**Background**

A school robotics team needs a competition robot with an extended arm for this season's game. It drives over indoor carpet, picks cones and inflatable cubes off the floor, and places them on shelves beyond a barrier. The team designs it, builds it and repairs it between matches. One robot is needed a year. Cost matters: this is a middle-priced machine, and money should go where a failure would lose a match.

**Goals**

- Carry a 0.65 kg cone, or a 240 mm inflatable cube of 0.07 kg.
- Hold the piece at least 750 mm beyond the frame.
- Set it down level on a shelf 750 mm high, its centre 400 mm beyond the frame.
- Drive at 3 m/s.
- Keep hold of the piece if power is lost.
- Allow one person to change the battery without tools in three minutes.

**Constraints**

- Game rules: frame perimeter at most 3,048 mm; nothing may reach more than 1,219 mm past the frame.
- Padded bumpers must cover at least 150 mm each way from every corner and stay within 190 mm of the floor. Their backing boards are 127 mm high.
- The robot meets walls and other robots at full speed.
- Ready to run, it weighs no more than 55 kg, since two students carry it.
- Supply: one sealed 12 V, 18 Ah battery, 181 x 76 x 167 mm, 5.8 kg, behind a 120 A main breaker. The competition's own controller and radio must be used.
- If the radio link is lost, or the operator's emergency stop is pressed, all drives stop. The arm may sink but must not drop.
- The team has saws, drills, a lathe, a small mill, sewing machines and printers. Local firms offer casting, welding, sheet work, gear cutting, moulding, heat treatment, plating and circuit boards; catalogue suppliers deliver within days.

The designer's answer:

**A long arm on a short frame**

The reach sets the layout. I make the frame 719 by 711 mm, a perimeter of 2,860 mm. The shoulder stands 35 mm behind the centre, so 394.5 mm of arm is spent before the front edge. Holding a piece 750 mm past it needs at least 1,145 mm of arm.

A single rigid or sliding arm could reach that, but the piece would tilt with it: from the floor to the shelf it turns through some 40 degrees. An elbow lets the last link keep one angle. I choose 685 mm from shoulder to elbow, 268 mm on to the finger pivots and 335 mm to the tip wheels. The piece then sits about 1,258 mm from the shoulder, 863 mm past the frame. With 665 mm to the elbow, a cube held level with its centre 400 mm out would hang 2 mm too low for the shelf.

I estimate 5.6 kg in the arm, 2.5 kg in the forearm and 2.0 kg in the fingers. Stretched level, the shoulder needs 9.81 x (5.6 x 0.24 + 2.5 x 0.85 + 2.0 x 1.12 + 0.65 x 1.26) = about 64 N m. The elbow needs about 16 N m by the same sum.

The other load case is a crash. The bumpers have 56 mm of foam, so stopping from 3 m/s takes at least 3² / (2 x 0.056) = 80 m/s² on average. For 42 kg that is 3.4 kN.

**Turning the links**

Shoulder and elbow each get a brushless motor on a 100:1 planetary gearbox. At the shoulder the motor gives 0.41 N m steadily, so the gearbox alone would give 41 N m before losses: too little. A 16-tooth pinion on a 60-tooth gear, module 2, brings the ratio to 375. At 72% that is 110 N m steady and 180 N m at the current limit, at 80 degrees a second.

At 180 N m the teeth push 180 / 0.060 = 3.0 kN, or 3.2 kN along the line of action. The arm turns on a fixed 12.7 mm hex axle, and where the bearing sits decides whether that axle survives. In the arm's rail, 37 mm from the bracket's middle, the axle would see about 500 MPa. I put a 6004 bearing inside the gear, in the middle of its teeth and 14.5 mm from the bracket's middle. That leaves about 43 N m on the axle, about 200 MPa in C45, which yields above 300. A second bracket carries the far end of the pinion's shaft, so that the teeth bear across their face. Both gears are case-hardened 16MnCr5.

The elbow motor could sit at the elbow. It weighs 1.4 kg with its gearbox, and there it would add 1.4 x 9.81 x 0.53 = 7 N m to the shoulder. I mount it 155 mm from the shoulder and run two 25 mm toothed belts to the elbow over 48-tooth pulleys. It gives 22 N m steady and 33 N m peak against the 16 N m needed. The belts then pull 33 / 0.0382 = 860 N of the 900 N they are rated for, which is tight. It assumes 68% efficiency; above 70% they are overloaded, so the current limit must be set from measured torque. Both belts run on one twin pulley, so the jackshaft carries no torque. Rollers in slots set the tension.

The arm is two channels of 3 mm 5052 sheet, 77 mm deep, held 134 mm apart inside by hex bars. Their weakest place is the relief behind the flanges, where 57 mm of web remains. If the geared rail took the whole 180 N m there, it would see 180,000 / 1,625 = 111 MPa, against a yield of about 190. The relief's square corners raise that locally; fatigue there has still to be worked out.

**A grip that needs no current**

One motor geared to both fingers would need every piece centred first. Each finger has its own worm gearmotor, so one can sweep a piece toward the other. The worm should lock itself and hold when the power goes. At 6 N m a finger presses with 6 / 0.335 = 18 N at its tip wheel; two fingers at a friction of 0.5 hold 18 N, against a cone's 6.4 N. The soft wheels should drag at 0.9 N m against a spring washer, to be measured. The grip can turn them with 18 x 0.5 x 0.0508 = 0.46 N m at most, so a gripped piece should not roll out.

**Driving and being hit**

Four wheels at the corners would scrub over their whole 445 mm wheelbase in a turn. I use six and hang the centre pair 3 mm lower, so the robot rests on two neighbouring axles 222.5 mm apart.

At 3 m/s the 152.4 mm wheels turn at 380 rpm. Two brushed motors a side drive them through 14:50 and 16:48, 10.71 to 1. They give 9 N m a side steadily; accelerating 42 kg at 2.5 m/s² takes 4 N m a side. The 46 N m at motor start lasts only a moment, since the treads slip at about 17 N m. The centre wheel sits on the output shaft, and a 15 mm belt runs to each end wheel.

The frame is bolted from rails of bent 5052 sheet. A welded tube frame would be stiff too, but after a crash I want to unbolt one rail and fit another. For one robot, laser cutting and bending need no tooling. They ask for one thickness, a 4 mm inside radius and relief where a bend stops short. Bearing seats are reamed to size. Pulleys are printed in PA12, lying so that the teeth come out true. Spacers and hubs are turned, and the two gearbox housings are milled from acetal. The inner rail closes each gearbox, which saves a lid.

Square 6061 tubes carry the shoulder. Sleeves inside them take the M5 bolts' clamp, which would otherwise dent 1.6 mm walls. A bar under the shelf spreads the shoulder's torque to both cross bars.

**Battery, wires and safe states**

The controller, the distribution panel and the drive motors' drivers fill a plastic pan in the middle and rear, so the battery goes behind the front rail. A tray, a hoop, a stop and a strap hold it. Lowered, the arm lies on rubber buffers 12 mm above it; swung back, it lies on two more and leaves the battery free.

Two drivers on 40 A branches serve each side's motors, two more the shoulder and elbow, and two on 20 A branches the fingers. The branches add up to more than the main breaker's 120 A, so the controller must limit their sum. Arm cables rise through trimmed slots and cross each joint in a free loop. A small plug-in board feeds the drive, shoulder and elbow encoders.

**Putting it together**

Each gearbox is built on its inner rail. Pan, rails and tray join next, then posts, wheels, belts and outer rails. The battery goes in, and the tower's top is bolted on with the shoulder brackets and motor. The arm is assembled on its right rail, closed with the left, and fitted with forearm and gripper. It drops down slots in the shoulder brackets into mesh, and two hubs lock its axle. Bumpers go on last, with four screws a corner into the frame.

**Check against the brief**

- Payload and reach: met on estimated masses, 64 of 110 N m and 16 of 22 N m at 863 mm. In any pose the tip wheels end at most 962 mm past the frame, under 1,219 mm.
- Shelf: reached by calculation, open until the sag is known. A cube is picked up with the forearm 16 degrees down, and to land level it must be set down at that angle. The shoulder is 316 mm up, and the elbow stands 198 mm above the cube's underside. With the arm at 72 degrees the cube's centre is 400 mm out and its underside 316 + 685 x sin 72° - 198 = about 769 mm up, which leaves 19 mm for sag. The sag has to be measured, also with the heavier cone, which comes as high from the same pose. What it doesn't use is taken up at the pickup: with the arm 1.7 degrees off its buffers and the forearm some 2 degrees steeper, the cube comes to 750 mm.
- Speed: 3.0 m/s calculated, to be tested. The caps for each arm pose may allow less, so this stays open until they are worked out.
- Perimeter: met, 2,860 mm. Bumpers: met, 186 mm each way, top at most 180 mm up with the frame rocked, boards 127 mm.
- Mass: 42 kg estimated, to be weighed; a tenth more still passes.
- Supply and controls: the battery, the 120 A breaker and a roboRIO are drawn as asked. The radio's type has to be checked against the rules.
- Holding without power: the worms should lock; to be tested with a cone.
- Lost link and emergency stop: the drivers short their motors, and I expect the arm to sink at about 3 degrees a second and the forearm at about 10. To be tested.
- Battery change, crashes and the 120 A limit: to be tested. Before that, the speed caps must allow for a crash with the arm set for the shelf: it could put 80 x 4.2 = about 340 N m on the shoulder, whose rail is checked for 180. Cost: not costed; the parts have to be priced.

Three weaknesses come from my own choices and stay open. The battery stands on the arm's side, so with the arm out the robot tips at an estimated 3.0 m/s²; the controller must keep starts and stops to 2.5. An emergency stop can brake at 2 x 17 / 0.0762 / 42 = 10.6 m/s², so the controller must also cap the speed in each arm pose, low enough that a dead stop can't tip the robot; those speeds have to be worked out. The arm has no brake: opening the main breaker with the arm off its buffers lets it fall. Shoulder and elbow motor each need a relay that shorts the phases when their driver loses supply; moving the arm by hand then goes slowly. The relays' contacts have to be chosen for the current of a falling arm, and they may close only once the driver is dead. The belts and the shoulder's gears run open, so nobody handles the robot with the breaker closed. They need covers wherever fingers can reach a running mesh or pulley. Their shape has to be worked out: the arm's pulleys stand 2 mm proud of its rails, the rails lie on the buffers, and the cables need room at each joint.

The model that follows still lacks:

- relays, speed caps and covers: no release without them.

design.py (build123d, millimetres) builds the pieces and their assembly, and ends with product, the parts list, where each made piece names the folder of its shop programs. Part 1 of 4:

FILE: design.py
"""Six-wheel competition robot with a two-link arm and a two-finger gripper. The arm points to -x; left is -y."""

import math
from contextlib import contextmanager
from functools import cache

from build123d import *


# ---------------------------------------------------------------- sizes

SHEET = 3
BEND_R = 4
BEND_OUT = BEND_R + SHEET
RELIEF = 3
THROUGH = 1000
EDGE, SHEET_EDGE = 0.5, 0.3  # lead-in chamfers
PLAY, FLOAT = 0.1, 0.4  # end play a side: between machined faces, and in stacks with sheet or printed pieces
M3_HOLE, M4_HOLE, M5_HOLE, M6_HOLE, M8_HOLE = 3.2, 4.5, 5.3, 6.4, 8.4
TAP_DEPTH, TAP_DRILL_DEPTH = 20, 24  # M6 in shaft ends; every screw in a tapped hole is set with thread locker

# Hex shafting and its bearings: 1/2 inch hex in FR8, 3/8 inch in R6, FR6 and 1614
HEX, HEX_BORE = 12.7, 12.8
SMALL_HEX, SMALL_HEX_BORE = 9.525, 9.65
BORE_CORNER, BOSS_FILLET = 0.5, 0.4  # against quench cracks in the gears; the fillet is a share of the boss's height
JOURNAL = 9.5
BIG_BEARING, BIG_W, BIG_RING = 28.575, 7.9, 18.5
SMALL_BEARING, SMALL_W, SMALL_RING = 22.225, 7.1, 14.5
# More press in metal would take up the balls' play; each bearing is shut in by its lip or a shoulder, and by what its shaft carries
PRESS, PLASTIC_PRESS = 0.012, 0.08
BIG_SEAT, SMALL_SEAT, HOUSING_SEAT = BIG_BEARING - PRESS, SMALL_BEARING - PRESS, SMALL_BEARING - PLASTIC_PRESS
WHEEL_BEARING_W, WHEEL_CORE_BORE = 9.525, 24
LIP = 1.6  # a flanged bearing's lip
BIG_PROUD = BIG_W - LIP - SHEET
CLIP_GROOVE, CLIP_GROOVE_W, CLIP_T = 10, 1.25, 1.2  # DIN 6799
WASHER_T, WAVE_T, WAVE_GAP = 1.6, 0.5, 0.7
CLINCH_HOLE, SET_SCREW_L = 6.4, 8  # M5 clinch nuts, M6 set screws

# Rails: one channel section serves chassis and arm
RAIL_H, FLANGE, ROW, PITCH = 77, 26, 16, 25.4
FRAME_X, FRAME_Y = 359.5, 355.5
RAIL_LOW = 45
RAIL_TOP = RAIL_LOW + RAIL_H
RAIL_MID = RAIL_LOW + RAIL_H / 2
RAIL_X = 352
LANE = 85.7
OUTER_Y = FRAME_Y - FLANGE
INNER_Y = OUTER_Y - LANE - SHEET
LANE_Y = OUTER_Y - LANE / 2
OUTER_ROW, INNER_TOP_ROW, INNER_LOW_ROW = OUTER_Y + ROW, INNER_Y + ROW, INNER_Y + SHEET - ROW
RAIL_HOLES = [(k + 0.5) * PITCH for k in range(-14, 14)]
END_ROWS = (RAIL_HOLES[-1], RAIL_HOLES[-2])
END_FLANGE, END_NOTCH_Y = 52, 115
STANDOFFS = [(-320, RAIL_MID), (-100, 92), (100, 92), (320, RAIL_MID)]
BRACE_X, BRACE_Z = (-168, 145), 62
SPARE_AXLES = (195, 295)
SPARE_HOLES = [(20, 98), (45, 95), (40, 68), (58, 70), (88, 66), (118, 72)]
ACCESS_X, ACCESS_D = 262, 28
GUARD_SPAN, GUARD_POST, GUARD_STRIP, GUARD_AT = 9 * PITCH, 44, (14, 5), {-1: -PITCH / 2, 1: 1.5 * PITCH}
INNER_SPARE_HOLES = [(180, 102), (170, 84), (200, 100), (183, 63), (224, 60)]
TAPPING_PILOT = 3.8

# Wheels and belts: HTD, 5 mm pitch, 15 wide
WHEEL_D, TREAD_W, TREAD_T, TREAD_LUGS = 152.4, 25.4, 8, 30
AXLE_Z, AXLE_X = WHEEL_D / 2, 222.5
DROP = 3  # the centre wheels hang this much lower, so that it turns easily
AXLE_D, AXLE_HOLE, AXLE_L = 9.525, 9.65, 108
BOLT_CIRCLE = 47.6
BELT_PITCH, BELT_W, BELT_BACK, BELT_CORD = 5, 15, 1.7, 0.57
GROOVE_R, GROOVE_DEPTH, GROOVE_FLARE, GROOVE_LIP = 1.6, 2.2, 6, 0.45  # the HTD 5M groove
PULLEY_TEETH = 42
PULLEY_W, PULLEY_RIM, PULLEY_LIP, RECESS, RECESS_D, PULLEY_BORE = 19, 1.5, 3, 3, 56.9, 28.9
HUB_D, HUB_T, HUB_BODY_D, HUB_NOSE_D, HUB_STEP = 56.5, 3, 28.5, 17, 6.4
HUB_PILOT = 17  # through the pulley and 4 into the wheel's bore, which centres both hubs
WHEEL_HUB_W = LANE - 2 * (LIP + FLOAT + HUB_STEP + PULLEY_W - RECESS)
PULLEY_OFF = WHEEL_HUB_W / 2 - RECESS + PULLEY_W / 2
AXLE_SPACER_D, AXLE_SPACER_L = 14, (LANE - WHEEL_HUB_W) / 2
INNER_SLEEVE_L, INNER_SLEEVE_END = WHEEL_HUB_W - 2 * WHEEL_BEARING_W, 3

# Drive gearbox, 14:50 and 16:48; depths count inward from the inner rail
DRIVE_MODULE = 1.25
PRESSURE_ANGLE = 20
BACKLASH, SHIFT = 0.12, 0.3
PINION_TEETH, CLUSTER_BIG_TEETH, CLUSTER_SMALL_TEETH, OUTPUT_TEETH = 14, 50, 16, 48
CENTRES = DRIVE_MODULE * (PINION_TEETH + CLUSTER_BIG_TEETH) / 2
MOTOR_X = 35
MOTOR_UP = CENTRES + math.sqrt(CENTRES**2 - MOTOR_X**2)
MOTOR_D, MOTOR_L, MOTOR_SHAFT, MOTOR_PILOT, MOTOR_SCREWS, MOTOR_CLOCK = 63.5, 110, 8, 19.05, 50.8, 36
MOTOR_BOSS, MOTOR_SHAFT_L, KEY, KEY_L = 4, 32, 2, 10
PINION_W = 11.5
OUTPUT_GEAR = dict(width=9.5, boss_d=17, boss=1)
CLUSTER_SMALL = dict(width=11, boss_d=14, boss=2)
CLUSTER_BIG = dict(width=9.5, boss_d=14, boss=1.5)
OUTPUT_AT = BIG_PROUD + PLAY
OUTPUT_CLIP_AT = OUTPUT_AT + OUTPUT_GEAR["width"] + 2 * OUTPUT_GEAR["boss"]
CLUSTER_AT = LIP + PLAY
CLUSTER_BIG_AT = CLUSTER_AT + CLUSTER_SMALL["width"] + 2 * CLUSTER_SMALL["boss"]
CAVITY = CLUSTER_BIG_AT + CLUSTER_BIG["width"] + 2 * CLUSTER_BIG["boss"] + PLAY
PINION_AT = 17
HOUSING_BACK, HOUSING_WALL = 9, 4.5
HOUSING_H = CAVITY + HOUSING_BACK
HOUSING_BOLTS = [(42, -15), (58, 20), (-58, 20), (-42, -15)]
DOWELS, DOWEL, DOWEL_L, DOWEL_DEPTH = [(-50, 2.5), (50, 2.5)], 4, 12, 12
DOWEL_SEAT, DOWEL_HOLE = DOWEL - PLASTIC_PRESS, DOWEL + 0.03  # tight in the housing, sliding in the rail
SHAFT_VENT, PILOT_HOLE, SENSOR_SCREW_X, SENSOR_PILOT = 16, 19.1, 17, 2.3
MAGNET_D, MAGNET_L, MAGNET_SUNK = 6, 3, 1.6  # magnetised across its diameter, it stands out of the steel, which would short its field

# Pan, battery and electronics
PAN_T, PAN_X, PAN_Y = 5, (-204, 302), 236
PAN_LOW = RAIL_LOW + SHEET
PAN_TOP = PAN_LOW + PAN_T
PAN_BOLTS_X = (-190.5, -88.9, 88.9, 292.1)
BATTERY, BATTERY_X = (76, 181, 167), -254  # 12 V 18 Ah block
BLADE_X, BLADE_T, BLADE_Y, BLADE_Z = 24, 3, 77.5, 159
LUG_T, LUG_OFF, LEAD_D, PLUG_L, POLE = 2.5, 12, 8, 82, 8
TRAY_W, TRAY_WALL, TRAY_WALL_Y, TRAY_Y = 91, 23, 205, 238
HOOP_Z, HOOP_H, HOOP_TAB, HOOP_EDGE, BATTERY_PLAY = 100, 20, 33, 13, 1.5
BATTERY_FROM_RAIL, BATTERY_ROOM = FRAME_X - SHEET + BATTERY_X, BATTERY_PLAY + SHEET / 2
HOOP = dict(back=BATTERY_FROM_RAIL + BATTERY[0] / 2 + BATTERY_ROOM, side=BATTERY[1] / 2 + BATTERY_ROOM)
BATTERY_STOP = dict(back=BATTERY_FROM_RAIL - BATTERY[0] / 2 - BATTERY_ROOM, side=45)
LEAD_CLAMP_AT, LEAD_CLAMP, LEAD_CLAMP_FOOT, LEAD_PITCH, LEAD_Z, LEAD_GRIP = (-148.5, -62), (32, 16, 7), 18, 17, 82, 7.7
PANEL, PANEL_SCREWS = (193, 121, 22), (170, 100)
DRIVER, DRIVER_SCREWS = (70, 35, 25), 50
DRIVE_DRIVERS = (105, 135)
ARM_DRIVERS_X, ARM_DRIVERS_Y = -15, (-160, -50, -8, 128)
PROCESSOR, PROCESSOR_AT, PROCESSOR_SCREWS = (146, 143, 26), (228, 115), (120, 110)
BOARD, BOARD_ROUND, BOARD_POST = (76, 54, 1.6), 3, 3
BOARD_SCREWS = [(-28, 4), (28, 4)]
BOARD_PORTS, BOARD_HEADER = [(x, -14) for x in (-24, -8, 8, 24)], (0, 18)
MXP_WELL = (52, 9, 6)  # the roboRIO's expansion port: 2 x 17 pins at 2.54
PLUGS = {"Supply plug": (16, 8), "Motor plug": (22, 8), "Terminal plug": (10, 7),
         "Signal plug": (10, 4.5), "Encoder plug": (14, 4.5), "Network plug": (12, 8)}
PLUG_IN, PLUG_OUT, PLUG_KEY, PLUG_GRIP = 7, 7, 1.5, 0.04
TIE_W, TIE_T, TIE_BITE, TIE_LOOP, BRACE_TIE_Y = 3.6, 1, 1.9, (18, 4), 123
BREAKER_AT = (-sum(END_ROWS) / 2, -6 * PITCH)
REGULATOR_AT = (END_ROWS[1], 3.5 * PITCH)
LAMP_AT, LAMP_HOLE = (284, -4.5 * PITCH), 22.5  # 22 mm panel mount
LAMP_PLATE = (254, 352, 62)
RADIO, RADIO_Y, RADIO_SCREWS = (95, 70, 25), 183, 60

# Tower
TUBE, TUBE_WALL = 25.4, 1.6
CRUSH_D, CRUSH_HOLE = 8, 8.1  # sleeves that keep the bolts from denting the tubes
POST_X, POST_L, POST_HOLES = 84, 100, (-32, -12, 12, 32)
POST_Y, POST_Z = INNER_Y + TUBE / 2, RAIL_TOP + POST_L / 2
TOWER_X, TOWER_Y = POST_X + TUBE / 2, INNER_Y + TUBE
SHELF_LOW = RAIL_TOP + POST_L
SHELF_TOP = SHELF_LOW + SHEET
BAR_Z, TOWER_TOP = SHELF_TOP + TUBE / 2, SHELF_TOP + TUBE
SIDE_BAR_BOLTS, SIDE_BAR_DOWN, CROSS_BAR_DOWN = (64, 44), 22, (-222, -106, 106, 222)
FOOT_BOLT = (126, 102)
SLOT_X, SLOT_W, SHORT_SLOT, LONG_SLOT, TRIM_LIP, TRIM_T = 60, 16, 56, 116, 2.5, 1.5
SHELF_SLOTS = [(-165, SHORT_SLOT), (0, LONG_SLOT), (150, SHORT_SLOT)]
PAD_D, PAD_H, PAD_THREAD, FRONT_PAD_Y, REAR_PAD_Y = 25, 15, 8, 56, 53  # rubber buffers, tapped M6

# Shoulder
SHOULDER_X, SHOULDER_Z, ARM_DROOP = 35, 316, 9.2
SHOULDER_SWING, ELBOW_SWING = 124.7, 130  # between rubber stops: up from the arm rest, and each way from straight
SHOULDER_MODULE, SHOULDER_PINION_TEETH, SHOULDER_GEAR_TEETH = 2, 16, 60
SHOULDER_CENTRES, PINION_BELOW = SHOULDER_MODULE * (SHOULDER_PINION_TEETH + SHOULDER_GEAR_TEETH) / 2, 24
PINION_X = -SHOULDER_CENTRES * math.cos(math.radians(PINION_BELOW))
PINION_Z = -SHOULDER_CENTRES * math.sin(math.radians(PINION_BELOW))
SHOULDER_GEAR_W, SHOULDER_BOSS, SHOULDER_BOSS_D, SPIGOT, SPIGOT_D, SHOULDER_GEAR_HOLES = 16, 12, 58, 2.5, 34, (43, 16)
GEAR_BEARING, GEAR_BEARING_BORE, GEAR_BEARING_W, GEAR_BEARING_RING = 42, 20, 12, 27  # 6004, in the middle of the teeth
GEAR_SEAT, GEAR_SEAT_DEPTH = GEAR_BEARING - PRESS, (SHOULDER_GEAR_W + GEAR_BEARING_W) / 2
GEAR_RELIEF, GEAR_BORE, GEAR_THREAD, GEAR_DRILLED, GEAR_FILLET = (36, 1), 28, 8.5, 11, 1
SHOULDER_PINION = dict(width=16.5, boss_d=17, boss=0.5)
BRACKET_Y, BRACKET_HALF, BRACKET_R, BRACKET_BOLTS = 103, 64, 46, (-50, 0, 50)
AXLE_CLOCK, AXLE_SLOT, MESH_LIFT, AXLE_BOLTS = 30, (13, 4.5), 6, (30, 150, 210, 330)  # the arm goes down the slots, then this far into mesh
PINION_BRACKET_Y, PINION_BRACKET_R, PINION_BRACKET_BOLTS = TUBE - TUBE_WALL - BRACKET_Y, 33, 40
SADDLE, SADDLE_Y = (50, 10), -BRACKET_Y - SHEET
REST_AT, REST_T, REST_EAR, REST_NECK = (SHEET / 2 - FRAME_X, 116.5), 25, 10, (12, 42)
REST_FOOT, REST_BOLTS = (12, 46, 30), (4, 32)
PLANETARY, PLANETARY_L, PLANETARY_PILOT, PLANETARY_SCREWS, PLANETARY_COLLAR = 63.5, 75, 38.1, 50.8, 7.5
PLANETARY_HOLE, PLANETARY_RATIO = 38.3, 100
BRUSHLESS_D, BRUSHLESS_L = 60, 58

# Arm; places along it count from the shoulder
ARM_L, ARM_Y, ARM_TIP, ARM_FLANGE_FROM, ROOT_R, HEEL_R = 685, 70, 52, 112, 37, 10
ARM_IN = ARM_Y - SHEET
ELBOW_MOTOR_AT, JACK_AT = 155, 400
ARM_PULLEY_TEETH, ARM_PULLEY_W, ARM_BELT_W, FIRST_BELT_Y = 48, 30, 25, 28
SECOND_BELT_Y = FIRST_BELT_Y - ARM_PULLEY_W
HUB_COLLAR, HUB_SET_SCREWS, HUB_SEAT, SHAFT_BORE, NUT_POCKET, NUT_FLOOR = 10, (30, 150), 17.2, 14.9, 8.3, 20
ROLLERS = {"motor": (322, -14.5), "elbow": (538, 6.5)}  # where they tighten belts of 750 and 830
ROLLER_TRAVEL, ROLLER_D, ROLLER_TUBE, ROLLER_TUBE_WALL = 10, 40, 12, 1.5
ROLLER_BEARING, ROLLER_BEARING_W, ROLLER_RING, GRIP_RING = 24, 6, 15.8, (16, 1.2)  # F6901
ROLLER_BORE, ROLLER_JOURNAL = ROLLER_BEARING - PLASTIC_PRESS, ROLLER_TUBE - 0.05
STOP_SLEEVE_D, STOP_RING_D, STOP_L = 12, 20, 26
ARM_STANDOFFS = [(88, 22), (236, 20), (498, 22)]
# Two more standoffs are stops: one lies on the rear buffers, the other carries the rings that the forearm's flanges meet
HEEL_X = POST_X + 3  # clear of the shoulder gear's teeth
HEEL = Vector(HEEL_X - SHOULDER_X, 0, TOWER_TOP + PAD_H + HEX / 2 - SHOULDER_Z).rotate(Axis.Y, ARM_DROOP - SHOULDER_SWING)
HEEL_AT, ELBOW_STOP_AT = (-HEEL.X, HEEL.Z), (ARM_L - (RAIL_H + STOP_RING_D) / 2 / math.sin(math.radians(ELBOW_SWING)), 0)
SPARE_ROW, ARM_TIES = -14, [(k + 0.5) * PITCH for k in (8, 13, 18, 22)]
ARM_SPARE_HOLES = [(s, SPARE_ROW) for s in (130, 195, 255, 285, 300, 440, 584, 600, *ARM_TIES)]
ENTRY_Y, LOOP_Y = {-1: -46, 1: 52}, -32  # where the cables come into the arm, and where they cross the elbow
ARM_WINDOWS, ARM_WINDOW_D = [(345, 14)], 16
ENCODER_OFF, ENCODER_SCREWS, ENCODER_H, ENCODER_PLUG_AT = 38, 24, 20, 33
AXLE_NOSE_Y = BRACKET_Y + SHEET - HUB_STEP
LONG_SPACER = AXLE_NOSE_Y - ARM_Y - LIP - FLOAT
MID_SPACER, SPACER_D, SPACER_BORE = 14, 18, 15
ARM_SHAFT_Y = ARM_Y + LIP + FLOAT

# Forearm and gripper; places count from the elbow, and along the fingers from the knuckle
ELBOW_DROOP = 5.8
FORE_Y = ARM_SHAFT_Y + HUB_STEP - SHEET
FORE_L, FORE_TAIL, FORE_TAIL_R, FORE_FLANGE_FROM, FORE_NOTCH = 310, 40, 8, 22, (282, -15)
FORE_STANDOFFS = [(110, 17)]
FORE_WINDOW, FORE_SPARE_HOLES = (254, -8, 28), [(s, SPARE_ROW) for s in (50, 66, 82, 98, 175)]
ELBOW_SHAFT_Y = FORE_Y + SHEET + HUB_T + HUB_COLLAR
PALM_FROM, PALM_TO, PALM_LIP, PALM_BOLTS = 233, 323, 23, (266.7, 292.1)
PALM_TOP = RAIL_H / 2 + SHEET
KNUCKLE_AT, KNUCKLE_Y = 268, 29
CRADLE_FROM, CRADLE_TO, CRADLE_EAR, CRADLE_BOLTS = 185, 300, (232, 28), [(197, 18), (220, 18)]
WORM_SCREWS, WORM_H, WORM_GAP = 42, 40, 4
CRADLE_LOW = PALM_TOP - 2 * SHEET - ENCODER_H - WORM_GAP - WORM_H
ROOT_AT = PALM_TOP + LIP + MID_SPACER
ROOT_H, ROOT_BOSS, ROOT_L, ROOT_W, SOCKET_FROM, SOCKET_PLAY, TONGUE_H = 56, 26, 98, 31.4, 30, 0.5, 16
ROOT_SLIT, PINCH_AT, PINCH_PITCH, PINCH_GRIP, PINCH_SEAT = 1.5, 14, 28, 28, 11
FINGER_OFF, FINGER_H, FINGER_BOLTS = 12, 50.8, (48, 82)
STRIP_FROM, STRIP_T = ROOT_L + 1, 3
TIP_AT, MID_AT, FINGER_END = 335, 216, 365
TIP_WHEEL, MID_WHEEL = (101.6, 25.4), (50.8, 12.7)
SLEEVE_D, SLEEVE_COLLAR, SLEEVE_BORE, WHEEL_BORE, SLEEVE_SHORT = 12.6, (18, 2), 8.2, 12.7, 1
SLEEVE_FOOT = FINGER_H - TUBE_WALL + 0.3
LEFT_OPEN, RIGHT_OPEN, GRIP, FINGER_RANGE = 9, 70, 22.3, (2, 80)

# Bumpers
BUMPER_Z, LEG, CLOTH, PLY, PLY_H, ROLL_D, ROLL_BORE = 108, 186, 0.8, 18, 127, 63.5, 20
PADDING, FOAM_SQUEEZE = 56, 4  # the cloth draws the rolls in to this, and their ends onto the corner roll
BUMPER_T, BUMPER_H = PLY + PADDING + 2 * CLOTH, PLY_H + 2 * CLOTH
BUMPER_CORNER, BUMPER_ROUND, BUMPER_END = 32, 29, 8
PLY_LEG = LEG - BUMPER_END
CORNER_SCREWS, CORNER_ROLL_L = (-52, 0, 52), 71
ANGLE, ANGLE_L, ANGLE_SCREW_Z, ANGLE_SCREWS = (25.4, 38.1, 3.2), 50, 150, 30
SIDE_ANGLE_X, END_ANGLE_Y = 9 * PITCH, 8.5 * PITCH
TAPE_W, TAPE_T, LONG_TAPE, SHORT_TAPE = 18, 1.5, 135, 55
WELT_R, WELT_H, WELT_FROM = 6, 1.5, 10
SEAM_TAPE, STAPLE, STAPLES_AT, STAPLE_ROW = (24, 0.4), (11.4, 10, 0.7), (25, 95, 165), 10

CUBE, CUBE_CORNER, CUBE_SEAM, CUBE_SKIN, CUBE_TURN = 240, 188, 176, 0.3, 20
CUBE_AT, CUBE_GRIPPED = (-1087.3, 138), (-1220.3, 0)

ACROSS = (-1, 1)
X, Y, Z = Vector(1, 0, 0), Vector(0, 1, 0), Vector(0, 0, 1)


# ---------------------------------------------------------------- sketches and features

def ring_of(count, diameter, start=0, centre=(0, 0)):
    """Evenly spaced points on a bolt circle."""
    turns = [math.radians(start + 360 * k / count) for k in range(count)]
    return [(centre[0] + diameter / 2 * math.cos(a), centre[1] + diameter / 2 * math.sin(a)) for a in turns]


def corners(length, width, centre=(0, 0)):
    return [(centre[0] + i * length / 2, centre[1] + j * width / 2) for i in ACROSS for j in ACROSS]


def holes(plane, spots, d, depth=None):
    """Round holes in the piece being built: through, or to a depth along the plane's normal."""
    with BuildSketch(plane) as sketch:
        with Locations(*spots):
            Circle(d / 2)
    extrude(sketch.sketch, amount=depth or THROUGH, both=depth is None, dir=plane.z_dir, mode=Mode.SUBTRACT)


def reamed(mouths, way, d):
    """Reamed seats through sheet, each with a lead-in at its mouth."""
    for mouth in mouths:
        add(Solid.make_cylinder(d / 2, SHEET, Plane(mouth, z_dir=way)), mode=Mode.SUBTRACT)
        add(Solid.make_cone(d / 2 + SHEET_EDGE, d / 2, SHEET_EDGE, Plane(mouth, z_dir=way)), mode=Mode.SUBTRACT)


def block(xs, ys, zs, mode=Mode.ADD):
    """A box between three pairs of coordinates, in the piece being built."""
    add(Solid.make_box(*(abs(b - a) for a, b in (xs, ys, zs)), Plane((min(xs), min(ys), min(zs)))), mode=mode)


def disc(d, z0, z1, at=(0, 0), mode=Mode.ADD):
    add(Solid.make_cylinder(d / 2, abs(z1 - z0), Plane((*at, min(z0, z1)))), mode=mode)


def hexagon(flats, z0, z1, mode=Mode.ADD, corner=0):
    with BuildSketch(Plane.XY.offset(z0)) as sketch:
        RegularPolygon(flats / 2, 6, major_radius=False)
        if corner:
            fillet(sketch.vertices(), corner)
    extrude(sketch.sketch, amount=z1 - z0, mode=mode)


def spun(outline, mode=Mode.ADD):
    """Revolves points (r, z) about the Z axis into the piece being built."""
    with BuildSketch(Plane.XZ) as sketch:
        Polygon(*outline, align=None)
    revolve(sketch.sketch, Axis.Z, mode=mode)


def stepped(*steps, edge=EDGE):
    """The outside (r, z) of a turned piece from z = 0; steps are (diameter, length), and both ends are chamfered."""
    points, z = [], 0
    for d, length in steps:
        points += [(d / 2, z), (d / 2, z + length)]
        z += length
    first, last = points[0][0], points[-1][0]
    return [(first - edge, 0), (first, edge), *points[1:-1], (last, z - edge), (last - edge, z)]


def turned(outside, bore=0, edge=EDGE):
    """Revolves a stepped outside round a bore with a lead-in at each end."""
    top, r = outside[-1][1], bore / 2
    spun(outside + ([(r + edge, top), (r, top - edge), (r, edge), (r + edge, 0)] if bore else [(0, top), (0, 0)]))


def wrapped(*wheels):
    """The face inside a band that runs anticlockwise round circles (x, y, r); it passes a negative r on the other side."""
    runs = []
    for (x0, y0, r0), (x1, y1, r1) in zip(wheels, wheels[1:] + wheels[:1]):
        a = math.atan2(y1 - y0, x1 - x0) - math.acos((r0 - r1) / math.hypot(x1 - x0, y1 - y0))
        runs.append((Vector(x0 + r0 * math.cos(a), y0 + r0 * math.sin(a)), Vector(x1 + r1 * math.cos(a), y1 + r1 * math.sin(a))))
    with BuildSketch() as sketch:
        with BuildLine():
            for (start, end), (onward, _) in zip(runs, runs[1:] + runs[:1]):
                Line(start, end)
                if (onward - end).length > 1e-6:
                    TangentArc(end, onward, tangent=end - start)
        make_face()
    return sketch.sketch


def pad(plane, face, amount, mode=Mode.ADD):
    """Extrudes a flat face from a plane along its normal."""
    extrude(plane * face, amount=amount, dir=plane.z_dir, mode=mode)


def folded(*middle):
    """The section of sheet that is bent at right angles, and whose middle runs through these points."""
    points = [Vector(p) for p in middle]
    ways = [(b - a).normalized() * SHEET / 2 for a, b in zip(points, points[1:])]
    sideways = [way.cross(Z) for way in (ways[0], *(a + b for a, b in zip(ways, ways[1:])), ways[-1])]
    with BuildSketch() as sketch:
        Polygon(*[p + s for p, s in zip(points, sideways)], *[p - s for p, s in zip(points, sideways)][::-1], align=None)
        for corner, before, after in zip(points[1:], ways, ways[1:]):
            fillet(sketch.vertices().sort_by_distance(corner + after - before)[0], BEND_R)
            fillet(sketch.vertices().sort_by_distance(corner - after + before)[0], BEND_OUT)
    return sketch.sketch


def channel(low, high, flange, low_flange=None):
    """A channel's section: its back on u = 0, its flanges toward +u."""
    half = SHEET / 2
    return folded((flange, high - half), (half, high - half), (half, low + half), (flange if low_flange is None else low_flange, low + half))


def toothed(module, teeth, shift=0):
    """An involute spur gear's section, with a tooth on +x."""
    pitch, pressure = module * teeth / 2, math.radians(PRESSURE_ANGLE)
    base, tip, root = pitch * math.cos(pressure), pitch + module * (1 + shift), pitch - module * (1.25 - shift)
    thick = module * (math.pi / 2 + 2 * shift * math.tan(pressure)) - BACKLASH

    def point(r, tooth, side):
        roll = math.acos(min(base / r, 1))
        a = 2 * math.pi * tooth / teeth + side * (thick / 2 / pitch + math.tan(pressure) - pressure - math.tan(roll) + roll)
        return r * math.cos(a), r * math.sin(a)

    foot = max(base, root)
    radii = [foot + (tip - foot) * f for f in (0, 0.1, 0.3, 0.6, 1)]
    with BuildSketch() as sketch:
        with BuildLine():
            for k in range(teeth):
                for side in ACROSS:
                    Spline(*[point(r, k, side) for r in radii])
                    if root < base:
                        Line(point(root, k, side), point(base, k, side))
                RadiusArc(point(tip, k, -1), point(tip, k, 1), -tip)
                RadiusArc(point(root, k, 1), point(root, k + 1, -1), -root)
        make_face()
    return sketch.sketch


def gear_blank(module, teeth, shift, width, boss_d, boss):
    return stepped((boss_d, boss), (module * (teeth + 2 + 2 * shift), width), (boss_d, boss), edge=0.2)


def hex_gear(module, teeth, shift, bore, width, boss_d, boss):
    with BuildPart() as gear:
        turned(gear_blank(module, teeth, shift, width, boss_d, boss), bore - 0.1, EDGE)
        disc(module * (teeth + 4), boss, boss + width, mode=Mode.SUBTRACT)
        pad(Plane.XY.offset(boss), toothed(module, teeth, shift), width)
        bosses = gear.edges().filter_by(GeomType.CIRCLE).filter_by(lambda edge: abs(edge.radius - boss_d / 2) < 1e-6)
        fillet(bosses.sort_by(Axis.Z)[1:-1], BOSS_FILLET * boss)
        hexagon(bore, -1, width + 2 * boss + 1, Mode.SUBTRACT, BORE_CORNER)
    return gear.part


def hex_bar(length, grooves=(), tapped=(True, True), outside=None, flats=HEX):
    """Hex bar along Z with chamfered ends, E-clip grooves that start at the given heights, and M6 ends."""
    with BuildPart() as bar:
        hexagon(flats, 0, length)
        spun([(0, 0), *(outside or hex_ends(length, flats)), (0, length)], Mode.INTERSECT)
        for z in grooves:
            spun([(CLIP_GROOVE / 2, z), (flats, z), (flats, z + CLIP_GROOVE_W), (CLIP_GROOVE / 2, z + CLIP_GROOVE_W)], Mode.SUBTRACT)
        for end, way, wanted in zip((0, length), (1, -1), tapped):
            if wanted:
                drilled = [(0, 0), (3, 0), (3, TAP_DEPTH), (2.5, TAP_DEPTH), (2.5, TAP_DRILL_DEPTH), (0, TAP_DRILL_DEPTH + 1.5)]
                spun([(r, end + way * z) for r, z in drilled], Mode.SUBTRACT)
    return bar.part


def hex_ends(length, flats=HEX):
    """The cones that take the corners off both ends of a hex bar."""
    return stepped((flats * 1.2, length), edge=flats * 0.1 + 0.3)


def pulley_radius(teeth):
    return teeth * BELT_PITCH / 2 / math.pi - BELT_CORD


def grooved(teeth):
    """A pulley's section: round-bottomed grooves whose flanks flare to rounded lips."""
    r = pulley_radius(teeth)
    floor, mouth = r - GROOVE_DEPTH + GROOVE_R, r + GROOVE_LIP
    groove = wrapped((floor, 0, GROOVE_R), (mouth, 0, GROOVE_R + (mouth - floor) * math.sin(math.radians(GROOVE_FLARE))))
    with BuildSketch() as sketch:
        Circle(r)
        with PolarLocations(0, teeth):
            add(groove, mode=Mode.SUBTRACT)
        fillet(sketch.vertices().filter_by(lambda corner: abs(math.hypot(corner.X, corner.Y) - r) < 1e-4), GROOVE_LIP)
    return sketch.sketch


def keyed(plug, grip=0):
    """A plug's section; two cut corners let it in one way only."""
    with BuildSketch() as sketch:
        Rectangle(*(size + grip for size in PLUGS[plug]))
        chamfer(sketch.vertices().group_by(Axis.Y)[-1], PLUG_KEY)
    return sketch.sketch


def sockets(mouths):
    """A socket for each (plug, plane of its mouth), in the piece being built."""
    for plug, mouth in mouths:
        pad(mouth, keyed(plug), -PLUG_IN, Mode.SUBTRACT)


def square_tube(length, height=TUBE):
    """Tube along X about the origin, in the piece being built."""
    with BuildSketch(Plane.YZ) as section:
        Rectangle(TUBE, height)
        Rectangle(TUBE - 2 * TUBE_WALL, height - 2 * TUBE_WALL, mode=Mode.SUBTRACT)
    extrude(section.sketch, amount=length / 2, both=True)


# ---------------------------------------------------------------- chassis

def both_ways(spots):
    return [(side * x, z) for x, z in spots for side in ACROSS]


def motor_screws(side):
    return ring_of(2, MOTOR_SCREWS, -side * MOTOR_CLOCK, (side * MOTOR_X, MOTOR_UP))


def housing_cavity():
    """Room for the gears and the motors' screw heads, about the output shaft."""
    (low_x, low_y), (top_x, top_y) = motor_screws(1)
    return [(0, 0, 34), (low_x, low_y, 6), (MOTOR_X, MOTOR_UP, 13), (top_x, top_y, 6), (-top_x, top_y, 6), (-MOTOR_X, MOTOR_UP, 13), (-low_x, low_y, 6)]


def housing_outline():
    first, *rest = [(x, y, r + HOUSING_WALL) for x, y, r in housing_cavity()]
    ears = [(x, y, 8) for x, y in HOUSING_BOLTS]
    return [first, *ears[:2], *rest, *ears[2:]]


def side_rail_holes():
    holes(Plane.XZ, both_ways([(x, AXLE_Z + DROP) for x in (AXLE_X, *SPARE_AXLES)]), AXLE_HOLE)
    holes(Plane.XZ, STANDOFFS, M6_HOLE)


def bumper_nuts():
    return [(x + side * PITCH / 2, ROW) for x in (-SIDE_ANGLE_X, SIDE_ANGLE_X) for side in ACROSS]


def make_outer_rail():
    """The bumpers cover its ends, so they are screwed into clinch nuts."""
    with BuildPart() as rail:
        pad(Plane.YZ.offset(-RAIL_X), channel(RAIL_LOW, RAIL_TOP, FLANGE), 2 * RAIL_X)
        holes(Plane.XY, [(x, ROW) for x in RAIL_HOLES], M5_HOLE)
        holes(Plane.XY.offset(RAIL_MID), bumper_nuts(), CLINCH_HOLE, RAIL_H)
        side_rail_holes()
        reamed([(0, 0, AXLE_Z)], Y, BIG_SEAT)
        holes(Plane.XZ, both_ways(SPARE_HOLES), M5_HOLE)
    return rail.part


def make_inner_rail():
    """A Z section whose web rises in the middle to close the gearbox."""
    gap = POST_X - TUBE / 2
    with BuildPart() as rail:
        pad(Plane.YZ.offset(-RAIL_X), channel(RAIL_LOW, RAIL_TOP, FLANGE, SHEET - FLANGE), 2 * RAIL_X)
        for zs in ((0, RAIL_LOW + BEND_OUT + RELIEF), (RAIL_TOP - BEND_OUT - RELIEF, THROUGH)):
            block((-gap, gap), (-FLANGE, FLANGE), zs, Mode.SUBTRACT)
        gearbox = Plane.XZ.shift_origin((0, 0, AXLE_Z))
        pad(gearbox, wrapped(*housing_outline()), -SHEET)
        holes(Plane.XY, [(x, y) for x in RAIL_HOLES if abs(x) > gap + 10 for y in (ROW, SHEET - ROW)], M5_HOLE)
        side_rail_holes()
        reamed([(0, SHEET, AXLE_Z)], -Y, BIG_SEAT)
        reamed([(0, 0, AXLE_Z + CENTRES)], Y, SMALL_SEAT)
        reamed([(x, 0, AXLE_Z + z) for x, z in DOWELS], Y, DOWEL_HOLE)
        holes(gearbox, HOUSING_BOLTS, M6_HOLE)
        holes(Plane.XZ, both_ways([(x, BRACE_Z) for x in BRACE_X]), M6_HOLE)
        holes(Plane.XZ, both_ways([FOOT_BOLT, *INNER_SPARE_HOLES]), M5_HOLE)
        holes(Plane.XZ, both_ways([(ACCESS_X, RAIL_MID)]), ACCESS_D)
    return rail.part


def end_rail_body():
    """A channel across the frame that takes the side rails between its flanges."""
    pad(Plane.YZ.offset(-FRAME_Y), channel(RAIL_LOW - SHEET, RAIL_TOP + SHEET, END_FLANGE), 2 * FRAME_Y)
    grid = [k * PITCH for k in (*range(-8, 9), -12, -11, 11, 12)]
    for way, own in ((1, (9 * PITCH, INNER_TOP_ROW, OUTER_ROW)), (-1, (INNER_LOW_ROW, 10 * PITCH, OUTER_ROW))):
        along = grid + [side * x for x in own for side in ACROSS]
        holes(Plane.XY.offset(RAIL_MID), [(x, FRAME_X - row) for x in along for row in END_ROWS], M5_HOLE, way * RAIL_H)


def make_rear_rail():
    with BuildPart() as rail:
        end_rail_body()
    return rail.part


def make_front_rail():
    """Its top flange is cut away under the arm."""
    with BuildPart() as rail:
        end_rail_body()
        block((-END_NOTCH_Y, END_NOTCH_Y), (0, END_FLANGE), (REST_AT[1], THROUGH), Mode.SUBTRACT)
        holes(Plane.XZ, [(y, HOOP_Z) for strip in (HOOP, BATTERY_STOP) for y in tab_bolts(strip["side"])], M5_HOLE)
        holes(Plane.XZ, [(-y, HOOP_Z) for y in REST_BOLTS], M5_HOLE)
    return rail.part


REST_H = -Vector(REST_AT[0] - SHOULDER_X, 0, REST_AT[1] - SHOULDER_Z).rotate(Axis.Y, ARM_DROOP).Z - RAIL_H / 2 - PAD_H


def make_arm_rest():
    """Stands on the front rail's edge, square to the lowered arm. Its buffers take both rails, and keep them 12 above the battery"""
    (deep, wide, high), (left, right) = REST_FOOT, REST_NECK
    leaning, inner, outer, under = Plane(Rot(0, -ARM_DROOP, 0)), FRONT_PAD_Y - PAD_D / 2, FRONT_PAD_Y + PAD_D / 2, REST_H - REST_EAR
    with BuildPart() as rest:
        with BuildSketch(Plane((0, 0, 0), x_dir=Y, z_dir=leaning.x_dir)):
            Polygon((right, -REST_EAR), (right, REST_EAR), (outer, under), (outer, REST_H), (-outer, REST_H), (-outer, under), (-inner, under),
                    (left, REST_EAR), (left, -REST_EAR), align=None)
        extrude(amount=REST_T / 2, both=True)
        block((-REST_T, REST_T), (-outer, outer), (-high, 0), Mode.SUBTRACT)
        block((SHEET / 2, SHEET / 2 + deep), (right - wide, right), (-high, 0))
        block((SHEET / 2, SHEET / 2 + deep), REST_NECK, (0, REST_EAR))
        pads = [(0, side * FRONT_PAD_Y) for side in ACROSS]
        holes(leaning.offset(under), pads, M6_HOLE)
        holes(leaning.offset(under), pads, 2 * M6_HOLE, -REST_H)
        holes(Plane.YZ, [(y, HOOP_Z - REST_AT[1]) for y in REST_BOLTS], M5_HOLE)
    return rest.part


def make_lane_standoff():
    return hex_bar(LANE)


def make_cross_brace():
    return hex_bar(2 * INNER_Y)


def make_guard_mount():
    """A post for a side guard's strip, on the outer rail."""
    with BuildPart() as mount:
        with BuildSketch():
            RectangleRounded(46, 20, 4)
        extrude(amount=6)
        disc(13, 6, GUARD_POST)
        holes(Plane.XY.offset(GUARD_POST), [(0, 0)], TAPPING_PILOT, -30)
        holes(Plane.XY, both_ways([(PITCH / 2, 0)]), M5_HOLE)
    return mount.part


def make_guard_strip():
    width, thickness = GUARD_STRIP
    with BuildPart() as strip:
        with BuildSketch():
            SlotCenterToCenter(GUARD_SPAN, width)
        extrude(amount=thickness)
        holes(Plane.XY, both_ways([(GUARD_SPAN / 2, 0)]), M5_HOLE)
    return strip.part


def make_pan():
    with BuildPart() as pan:
        with BuildSketch() as sketch:
            with Locations((sum(PAN_X) / 2, 0)):
                Rectangle(PAN_X[1] - PAN_X[0], 2 * PAN_Y)
            with Locations((0, PAN_Y), (0, -PAN_Y)):
                Rectangle(2 * (POST_X - TUBE / 2), 2 * (PAN_Y - INNER_Y + HOUSING_H + 4), mode=Mode.SUBTRACT)
            fillet(sketch.vertices(), 5)
        extrude(amount=PAN_T)
        holes(Plane.XY, [(x, side * INNER_LOW_ROW) for x in PAN_BOLTS_X for side in ACROSS], M5_HOLE)
        holes(Plane.XY, pan_screws(), M4_HOLE)
        holes(Plane.XY, [LEAD_CLAMP_AT], M5_HOLE)
    return pan.part


def pan_screws():
    drivers = [(x, y + end * DRIVER_SCREWS / 2) for x, y in corners(2 * DRIVE_DRIVERS[0], 2 * DRIVE_DRIVERS[1]) for end in ACROSS]
    return corners(*PANEL_SCREWS) + corners(*PROCESSOR_SCREWS, PROCESSOR_AT) + drivers


def make_battery_tray():
    side = (TRAY_W - SHEET) / 2
    with BuildPart() as tray:
        pad(Plane.XZ.offset(-TRAY_Y), folded((-side, TRAY_WALL), (-side, SHEET / 2), (side, SHEET / 2), (side, TRAY_WALL)), 2 * TRAY_Y)
        for i, j in corners(2, 2):
            block((i * (TRAY_W / 2 - BEND_OUT - RELIEF), i * TRAY_W), (j * TRAY_WALL_Y, j * THROUGH), (0, TRAY_WALL), Mode.SUBTRACT)
        holes(Plane.XY, corners(PITCH, 2 * INNER_LOW_ROW), M5_HOLE)
    return tray.part


def tab_bolts(side):
    return [way * (side + HOOP_TAB - HOOP_EDGE) for way in ACROSS]


def top_hat(back, side):
    """A bent strip with its tabs on x = 0."""
    half, tab = SHEET / 2, side + HOOP_TAB
    with BuildPart() as hat:
        strip = folded((half, -tab), (half, -side), (back, -side), (back, side), (half, side), (half, tab))
        pad(Plane.XY.offset(-HOOP_H / 2), strip, HOOP_H)
        holes(Plane.YZ, [(y, 0) for y in tab_bolts(side)], M5_HOLE)
    return hat.part


def make_battery_hoop():
    return top_hat(**HOOP)


def make_battery_stop():
    """Takes the battery's weight when the robot runs into something."""
    return top_hat(**BATTERY_STOP)


def lead_clamp(foot):
    """Half a clamp that takes the pull off the panel's studs; it lies under z = 0, where the two main leads run along Y."""
    length, width, high = LEAD_CLAMP
    with BuildPart() as half:
        with BuildSketch():
            RectangleRounded(length, width, 2)
        extrude(amount=-high)
        if foot:
            block((-LEAD_CLAMP_FOOT / 2, LEAD_CLAMP_FOOT / 2), (-width / 2, width / 2), (-foot, -high))
        holes(Plane.XZ, both_ways([(LEAD_PITCH / 2, 0)]), LEAD_GRIP)
        holes(Plane.XY, [(0, 0)], M5_HOLE)
    return half.part


def make_lead_clamp():
    return lead_clamp(LEAD_Z - PAN_TOP)


def make_lead_clamp_cap():
    return lead_clamp(0)


def make_lamp_plate():
    start, end, width = LAMP_PLATE
    with BuildPart() as plate:
        with BuildSketch():
            with Locations(((start + end) / 2 - LAMP_AT[0], 0)):
                RectangleRounded(end - start, width, 3)
        extrude(amount=SHEET)
        holes(Plane.XY, [(0, 0)], LAMP_HOLE)
        holes(Plane.XY, [(END_ROWS[1] - LAMP_AT[0], side * PITCH / 2) for side in ACROSS], M5_HOLE)
    return plate.part


def make_encoder_board():
    """It plugs into the processor's expansion port, and feeds the encoders of both drives, the shoulder and the elbow"""
    with BuildPart() as board:
        with BuildSketch():
            RectangleRounded(*BOARD[:2], BOARD_ROUND)
        extrude(amount=BOARD[2])
        holes(Plane.XY, BOARD_SCREWS, M3_HOLE)
    return board.part


# ---------------------------------------------------------------- drive

def make_gearbox_housing():
    """Open on z = 0, against the inner rail."""
    shafts = [(0, 0), (0, CENTRES)]
    with BuildPart() as housing:
        pad(Plane.XY, wrapped(*housing_outline()), HOUSING_H)
        pad(Plane.XY, wrapped(*housing_cavity()), CAVITY, Mode.SUBTRACT)
        holes(Plane.XY, shafts, HOUSING_SEAT, CAVITY + SMALL_W)
        for x, y in shafts:
            add(Solid.make_cone(HOUSING_SEAT / 2 + EDGE, HOUSING_SEAT / 2, EDGE, Plane((x, y, CAVITY))), mode=Mode.SUBTRACT)
        holes(Plane.XY, shafts, SHAFT_VENT)
        holes(Plane.XY, both_ways([(MOTOR_X, MOTOR_UP)]), PILOT_HOLE)
        holes(Plane.XY, motor_screws(1) + motor_screws(-1), M5_HOLE)
        holes(Plane.XY, HOUSING_BOLTS, M6_HOLE)
        holes(Plane.XY, DOWELS, DOWEL_SEAT, DOWEL_DEPTH)
        holes(Plane.XY, both_ways([(SENSOR_SCREW_X, 0)]), SENSOR_PILOT)
    return housing.part


def make_motor_pinion():
    with BuildPart() as pinion:
        pad(Plane.XY, toothed(DRIVE_MODULE, PINION_TEETH, SHIFT), PINION_W)
        r = MOTOR_SHAFT / 2
        spun([(0, 0), (r + EDGE, 0), (r, EDGE), (r, PINION_W - EDGE), (r + EDGE, PINION_W), (0, PINION_W)], Mode.SUBTRACT)
        block((0, r + KEY / 2), (-KEY / 2, KEY / 2), (0, PINION_W), Mode.SUBTRACT)  # DIN 6885 keyway
    return pinion.part


def make_cluster_gear():
    return hex_gear(DRIVE_MODULE, CLUSTER_BIG_TEETH, -SHIFT, SMALL_HEX_BORE, **CLUSTER_BIG)


def make_cluster_pinion():
    return hex_gear(DRIVE_MODULE, CLUSTER_SMALL_TEETH, SHIFT, SMALL_HEX_BORE, **CLUSTER_SMALL)


def make_output_gear():
    return hex_gear(DRIVE_MODULE, OUTPUT_TEETH, -SHIFT, HEX_BORE, **OUTPUT_GEAR)


SHAFT_FOOT = CAVITY + SMALL_W
CLUSTER_SHAFT = stepped((JOURNAL, SMALL_W + PLAY), (SMALL_HEX * 1.2, CAVITY - LIP - 2 * PLAY), (JOURNAL, SMALL_W + PLAY))
OUTER_CLIP_AT = SHAFT_FOOT + 2 * SHEET + LANE + BIG_PROUD + FLOAT
OUTPUT_SHAFT_L = OUTER_CLIP_AT + 4.5
OUTPUT_SHAFT = stepped((JOURNAL, SMALL_W), (12, 11), (HEX * 1.2, 1))[:-2] + hex_ends(OUTPUT_SHAFT_L)[-2:]
OUTPUT_GROOVES = [SHAFT_FOOT - OUTPUT_CLIP_AT - CLIP_GROOVE_W, OUTER_CLIP_AT]


def make_cluster_shaft():
    return hex_bar(CLUSTER_SHAFT[-1][1], tapped=(False, False), outside=CLUSTER_SHAFT, flats=SMALL_HEX)


def make_output_shaft():
    """Two E-clips keep it in the rails, also while the housing is off; neither groove carries torque."""
    with BuildPart() as shaft:
        add(hex_bar(OUTPUT_SHAFT_L, OUTPUT_GROOVES, (False, False), OUTPUT_SHAFT))
        holes(Plane.XY, [(0, 0)], MAGNET_D + PLAY, MAGNET_SUNK)
    return shaft.part


def make_pulley():
    """Flanged, about its middle plane; each face is recessed for a hub or a wheel's boss."""
    r = pulley_radius(PULLEY_TEETH)
    with BuildPart() as wheel:
        pad(Plane.XY.offset(-PULLEY_W / 2), grooved(PULLEY_TEETH), PULLEY_W)
        for side in ACROSS:
            disc(2 * (r + PULLEY_LIP), side * (PULLEY_W / 2 - PULLEY_RIM), side * PULLEY_W / 2)
            recess = [(0, 0), (RECESS_D / 2 + EDGE, 0), (RECESS_D / 2, EDGE), (RECESS_D / 2, RECESS), (0, RECESS)]
            spun([(u, side * (PULLEY_W / 2 - v)) for u, v in recess], Mode.SUBTRACT)
        holes(Plane.XY, [(0, 0)], PULLEY_BORE)
        holes(Plane.XY, ring_of(6, BOLT_CIRCLE), M5_HOLE)
    return wheel.part


HUB = stepped((HUB_BODY_D, HUB_PILOT), (HUB_D, HUB_T), (HUB_NOSE_D, HUB_STEP), edge=0.3)


def hub_body(outline, flange_at):
    turned(outline, HEX_BORE - 0.1)
    hexagon(HEX_BORE, -1, outline[-1][1] + 1, Mode.SUBTRACT)
    holes(Plane.XY.offset(flange_at), ring_of(6, BOLT_CIRCLE), M5_HOLE, HUB_T)


def make_hex_hub():
    with BuildPart() as hub:
        hub_body(HUB, HUB_PILOT)
    return hub.part


def bush(outside, bore):
    with BuildPart() as piece:
        turned(outside, bore, 0.2)
    return piece.part


AXLE_SPACER = stepped((AXLE_SPACER_D, AXLE_SPACER_L), edge=0.2)


def make_axle_spacer():
    return bush(AXLE_SPACER, AXLE_HOLE)


INNER_SLEEVE = stepped((AXLE_SPACER_D, INNER_SLEEVE_END), (WHEEL_CORE_BORE - 1, INNER_SLEEVE_L - 2 * INNER_SLEEVE_END), (AXLE_SPACER_D, INNER_SLEEVE_END), edge=0.2)


def make_inner_sleeve():
    """Takes the axle bolt's clamp from one inner ring to the other; its collar keeps it in line until the bolt comes"""
    return bush(INNER_SLEEVE, AXLE_HOLE)


PINION_SEAT = HOUSING_H - PINION_AT - PINION_W
PINION_SPACER, PINION_SPACER_BORE = stepped((12, PINION_SEAT - MOTOR_BOSS - 0.3), edge=0.2), MOTOR_SHAFT + 0.2


def make_pinion_spacer():
    """Keeps a pinion off its motor's boss and the housing's floor"""
    return bush(PINION_SPACER, PINION_SPACER_BORE)


# ---------------------------------------------------------------- tower

# Bolts through each tube: the place along it, and the wall that the sleeve goes in by
POST_SLEEVES = [(-z, Y if z < 0 else -Y) for z in POST_HOLES]
SIDE_BAR_SLEEVES = both_ways([(x, -Y) for x in SIDE_BAR_BOLTS] + [(SIDE_BAR_DOWN, Z)])
CROSS_BAR_SLEEVES = [(x, Z) for x in CROSS_BAR_DOWN]
CRUSH_SLEEVE = stepped((CRUSH_D, TUBE - TUBE_WALL), edge=0.2)


def sleeved_tube(length, sleeves):
    with BuildPart() as tube:
        square_tube(length)
        for x, wall in sleeves:
            holes(Plane(X * x, z_dir=wall), [(0, 0)], M5_HOLE)
            holes(Plane(X * x, z_dir=wall), [(0, 0)], CRUSH_HOLE, TUBE)
    return tube.part


def make_post():
    return sleeved_tube(POST_L, POST_SLEEVES)


def make_side_bar():
    return sleeved_tube(2 * TOWER_X, SIDE_BAR_SLEEVES)


def make_cross_bar():
    with BuildPart() as bar:
        add(sleeved_tube(2 * INNER_Y, CROSS_BAR_SLEEVES))
        holes(Plane.XY, both_ways([(REAR_PAD_Y, 0)]), M6_HOLE)
    return bar.part


def make_crush_sleeve():
    return bush(CRUSH_SLEEVE, M5_HOLE)


def gusset(outline, small, large=()):
    """A flat plate drawn in the frame's x and z, about the top of the rail under a post."""
    here = lambda spots: [(x - POST_X, z - RAIL_TOP) for x, z in spots]
    with BuildPart() as plate:
        with BuildSketch() as sketch:
            Polygon(*here(outline), align=None)
            fillet(sketch.vertices(), 3)
        extrude(amount=SHEET / 2, both=True)
        holes(Plane.XY, here(small), M5_HOLE)
        if large:
            holes(Plane.XY, here(large), M6_HOLE)
    return plate.part


FOOT_GUSSET_BOLTS = [(POST_X, POST_Z + z) for z in POST_HOLES[:2]]
TOP_GUSSET_BOLTS = [(POST_X, POST_Z + z) for z in POST_HOLES[2:]] + [(x, BAR_Z) for x in SIDE_BAR_BOLTS]


def make_foot_gusset():
    back = POST_X - TUBE / 2
    return gusset([(back, 80), (136, 80), (136, 114), (TOWER_X, 150), (TOWER_X, 168), (back, 168)], [*FOOT_GUSSET_BOLTS, FOOT_BOLT], STANDOFFS[2:3])


def make_top_gusset():
    back = POST_X - TUBE / 2
    return gusset([(back, 176), (TOWER_X, 176), (TOWER_X, TOWER_TOP), (34, TOWER_TOP), (34, SHELF_TOP), (back, 200)], TOP_GUSSET_BOLTS)

def shelf_bolts():
    return corners(2 * SIDE_BAR_DOWN, 2 * POST_Y) + [(side * POST_X, y) for side in ACROSS for y in CROSS_BAR_DOWN]


def bracket_bolts():
    return [(x, y + SHEET - ROW) for y in (-BRACKET_Y - SHEET, BRACKET_Y) for x in BRACKET_BOLTS]


def pinion_bracket_bolts():
    return [(SHOULDER_X + PINION_X + end * PINION_BRACKET_BOLTS / 2, PINION_BRACKET_Y + SHEET - ROW) for end in ACROSS]


def rear_pads():
    return [(POST_X, side * REAR_PAD_Y) for side in ACROSS]


def arm_driver_screws():
    return [(ARM_DRIVERS_X + end * DRIVER_SCREWS / 2, y) for y in ARM_DRIVERS_Y for end in ACROSS]


def radio_screws():
    return both_ways([(RADIO_SCREWS / 2, RADIO_Y)])


def make_shelf():
    with BuildPart() as shelf:
        with BuildSketch():
            RectangleRounded(2 * TOWER_X, 2 * TOWER_Y, 2)
            for y, length in SHELF_SLOTS:
                with Locations((SLOT_X, y)):
                    SlotOverall(length, SLOT_W, rotation=90, mode=Mode.SUBTRACT)
        extrude(amount=SHEET)
        holes(Plane.XY, shelf_bolts() + bracket_bolts() + pinion_bracket_bolts(), M5_HOLE)
        holes(Plane.XY, rear_pads(), M6_HOLE)
        holes(Plane.XY, arm_driver_screws() + radio_screws(), M4_HOLE)
    return shelf.part


SADDLE_BOLTS = both_ways([(POST_X, 0)]) + [(x, y - SADDLE_Y) for x, y in bracket_bolts()[:3] + pinion_bracket_bolts()]


def make_saddle_bar():
    """Under the shelf, it carries the shoulder's torque from the two left brackets to both cross bars"""
    with BuildPart() as bar:
        with BuildSketch(Plane.YZ):
            Rectangle(*SADDLE)
        extrude(amount=TOWER_X, both=True)
        holes(Plane.XY, SADDLE_BOLTS, M5_HOLE)
    return bar.part


def planetary_face(centre):
    holes(Plane.XZ, [centre], PLANETARY_HOLE)
    holes(Plane.XZ, ring_of(4, PLANETARY_SCREWS, 45, centre), M5_HOLE)


BRACKET_LOW = SHELF_TOP - SHOULDER_Z
BRACKET_KNEE = BRACKET_LOW + BEND_OUT + 2


def footed_plate(front, back, *rounds):
    """An upright plate on y = 0 about the shoulder axis, whose foot lies on the shelf and points to -y."""
    half = SHEET / 2
    pad(Plane.YZ.offset(front), folded((SHEET - FLANGE, BRACKET_LOW + half), (half, BRACKET_LOW + half), (half, BRACKET_KNEE)), back - front)
    pad(Plane.XZ, wrapped((front, BRACKET_KNEE, 0), (back, BRACKET_KNEE, 0), *rounds), -SHEET)


def axle_bolts():
    return [ring_of(1, BOLT_CIRCLE, angle)[0] for angle in AXLE_BOLTS]


def make_shoulder_bracket():
    """The axle comes down its slot; a hub's nose then fills the round end, and four screws lock it there."""
    width, below = AXLE_SLOT
    with BuildPart() as bracket:
        footed_plate(-SHOULDER_X - BRACKET_HALF, -SHOULDER_X + BRACKET_HALF, (0, 0, BRACKET_R), (PINION_X, PINION_Z, 38))
        with BuildSketch(Plane.XZ):
            Circle(HUB_SEAT / 2)
            with Locations((MESH_LIFT * math.cos(math.radians(PINION_BELOW)), -below)):
                RectangleRounded(width, 2 * BRACKET_R, 1, align=(Align.CENTER, Align.MIN))
        extrude(amount=-SHEET, mode=Mode.SUBTRACT)
        mouth = bracket.edges().filter_by(Axis.Y).filter_by(lambda edge: edge.center().Z > BRACKET_R / 2 and -width / 2 < edge.center().X < width)
        fillet(mouth, 3)
        holes(Plane.XZ, axle_bolts(), CLINCH_HOLE)
        planetary_face((PINION_X, PINION_Z))
        holes(Plane.XY, [(x - SHOULDER_X, SHEET - ROW) for x in BRACKET_BOLTS], M5_HOLE)
    return bracket.part


def gearbox_screws():
    """The first lies under the shoulder gear; the other three also hold the pinion bracket."""
    return ring_of(4, PLANETARY_SCREWS, 45, (PINION_X, PINION_Z))


def make_pinion_bracket():
    """Carries the far end of the pinion's shaft, so that the teeth bear across their whole face"""
    with BuildPart() as bracket:
        footed_plate(PINION_X - PINION_BRACKET_R + 1, PINION_X + PINION_BRACKET_R - 1, (PINION_X, PINION_Z, PINION_BRACKET_R))
        reamed([(PINION_X, 0, PINION_Z)], Y, BIG_SEAT)
        holes(Plane.XZ, gearbox_screws()[1:], M5_HOLE)
        holes(Plane.XY, [(x - SHOULDER_X, SHEET - ROW) for x, _ in pinion_bracket_bolts()], M5_HOLE)
    return bracket.part


SHOULDER_AXLE_L = 2 * (BRACKET_Y + SHEET + HUB_T + HUB_COLLAR)
SHOULDER_GEAR = stepped((SPIGOT_D - 0.1, SPIGOT), (SHOULDER_BOSS_D, SHOULDER_BOSS), (SHOULDER_MODULE * (SHOULDER_GEAR_TEETH + 2 - 2 * SHIFT), SHOULDER_GEAR_W), edge=0.1)
GEAR_BEARING_Y = ARM_Y + SHOULDER_BOSS + SHOULDER_GEAR_W - GEAR_SEAT_DEPTH + GEAR_BEARING_W
BEARING_SLEEVE = stepped((GEAR_BEARING_RING - 2, AXLE_NOSE_Y - FLOAT - GEAR_BEARING_Y), (GEAR_BEARING_BORE + 0.01, GEAR_BEARING_W), edge=0.3)


def make_shoulder_axle():
    return hex_bar(SHOULDER_AXLE_L, tapped=(False, False))


def make_shoulder_gear():
    """Its spigot centres it in the left arm rail, and its bore holds the bearing. Case-hardened and greased, the flanks bear 900 MPa at the
    rated torque and 1,150 at the peak; the bearing takes 3.2 of its 5 kN."""
    teeth_from, top = SPIGOT + SHOULDER_BOSS, SHOULDER_GEAR[-1][1]
    floor, seat_r, relief_r, relief = top - GEAR_SEAT_DEPTH, GEAR_SEAT / 2, GEAR_RELIEF[0] / 2, GEAR_RELIEF[1]
    with BuildPart() as gear:
        spun([(0, 0), *SHOULDER_GEAR[:5], (0, teeth_from)])
        pad(Plane.XY.offset(teeth_from), toothed(SHOULDER_MODULE, SHOULDER_GEAR_TEETH, -SHIFT), SHOULDER_GEAR_W)
        boss = gear.edges().filter_by(GeomType.CIRCLE).filter_by(lambda edge: abs(edge.radius - SHOULDER_BOSS_D / 2) < 1e-6)
        fillet(boss.sort_by(Axis.Z)[-1], GEAR_FILLET)
        spun([(0, 0), (GEAR_BORE / 2, 0), (GEAR_BORE / 2, floor - relief), (relief_r, floor - relief), (relief_r, floor), (seat_r, floor),
              (seat_r, top - EDGE), (seat_r + EDGE, top), (0, top)], Mode.SUBTRACT)
        holes(Plane.XY.offset(SPIGOT), ring_of(6, BOLT_CIRCLE), 5, GEAR_THREAD)
        holes(Plane.XY.offset(SPIGOT), ring_of(6, BOLT_CIRCLE), 4.2, GEAR_DRILLED)
        holes(Plane.XY, ring_of(6, 2 * SHOULDER_GEAR_HOLES[0], 30), SHOULDER_GEAR_HOLES[1])
    return gear.part


def make_bearing_sleeve():
    """Seats the gear's bearing on the hex axle"""
    with BuildPart() as sleeve:
        turned(BEARING_SLEEVE, HEX_BORE - 0.1)
        hexagon(HEX_BORE, -1, BEARING_SLEEVE[-1][1] + 1, Mode.SUBTRACT)
    return sleeve.part


def make_shoulder_pinion():
    return hex_gear(SHOULDER_MODULE, SHOULDER_PINION_TEETH, SHIFT, HEX_BORE, **SHOULDER_PINION)


def spacer_outline(length):
    return stepped((SPACER_D, length), edge=0.2)


def make_mid_spacer():
    return bush(spacer_outline(MID_SPACER), SPACER_BORE)


def make_long_spacer():
    return bush(spacer_outline(LONG_SPACER), SPACER_BORE)


# ---------------------------------------------------------------- arm

def forward(spots):
    """Places along a link, as coordinates: links point to -x."""
    return [(-s, z) for s, z in spots]
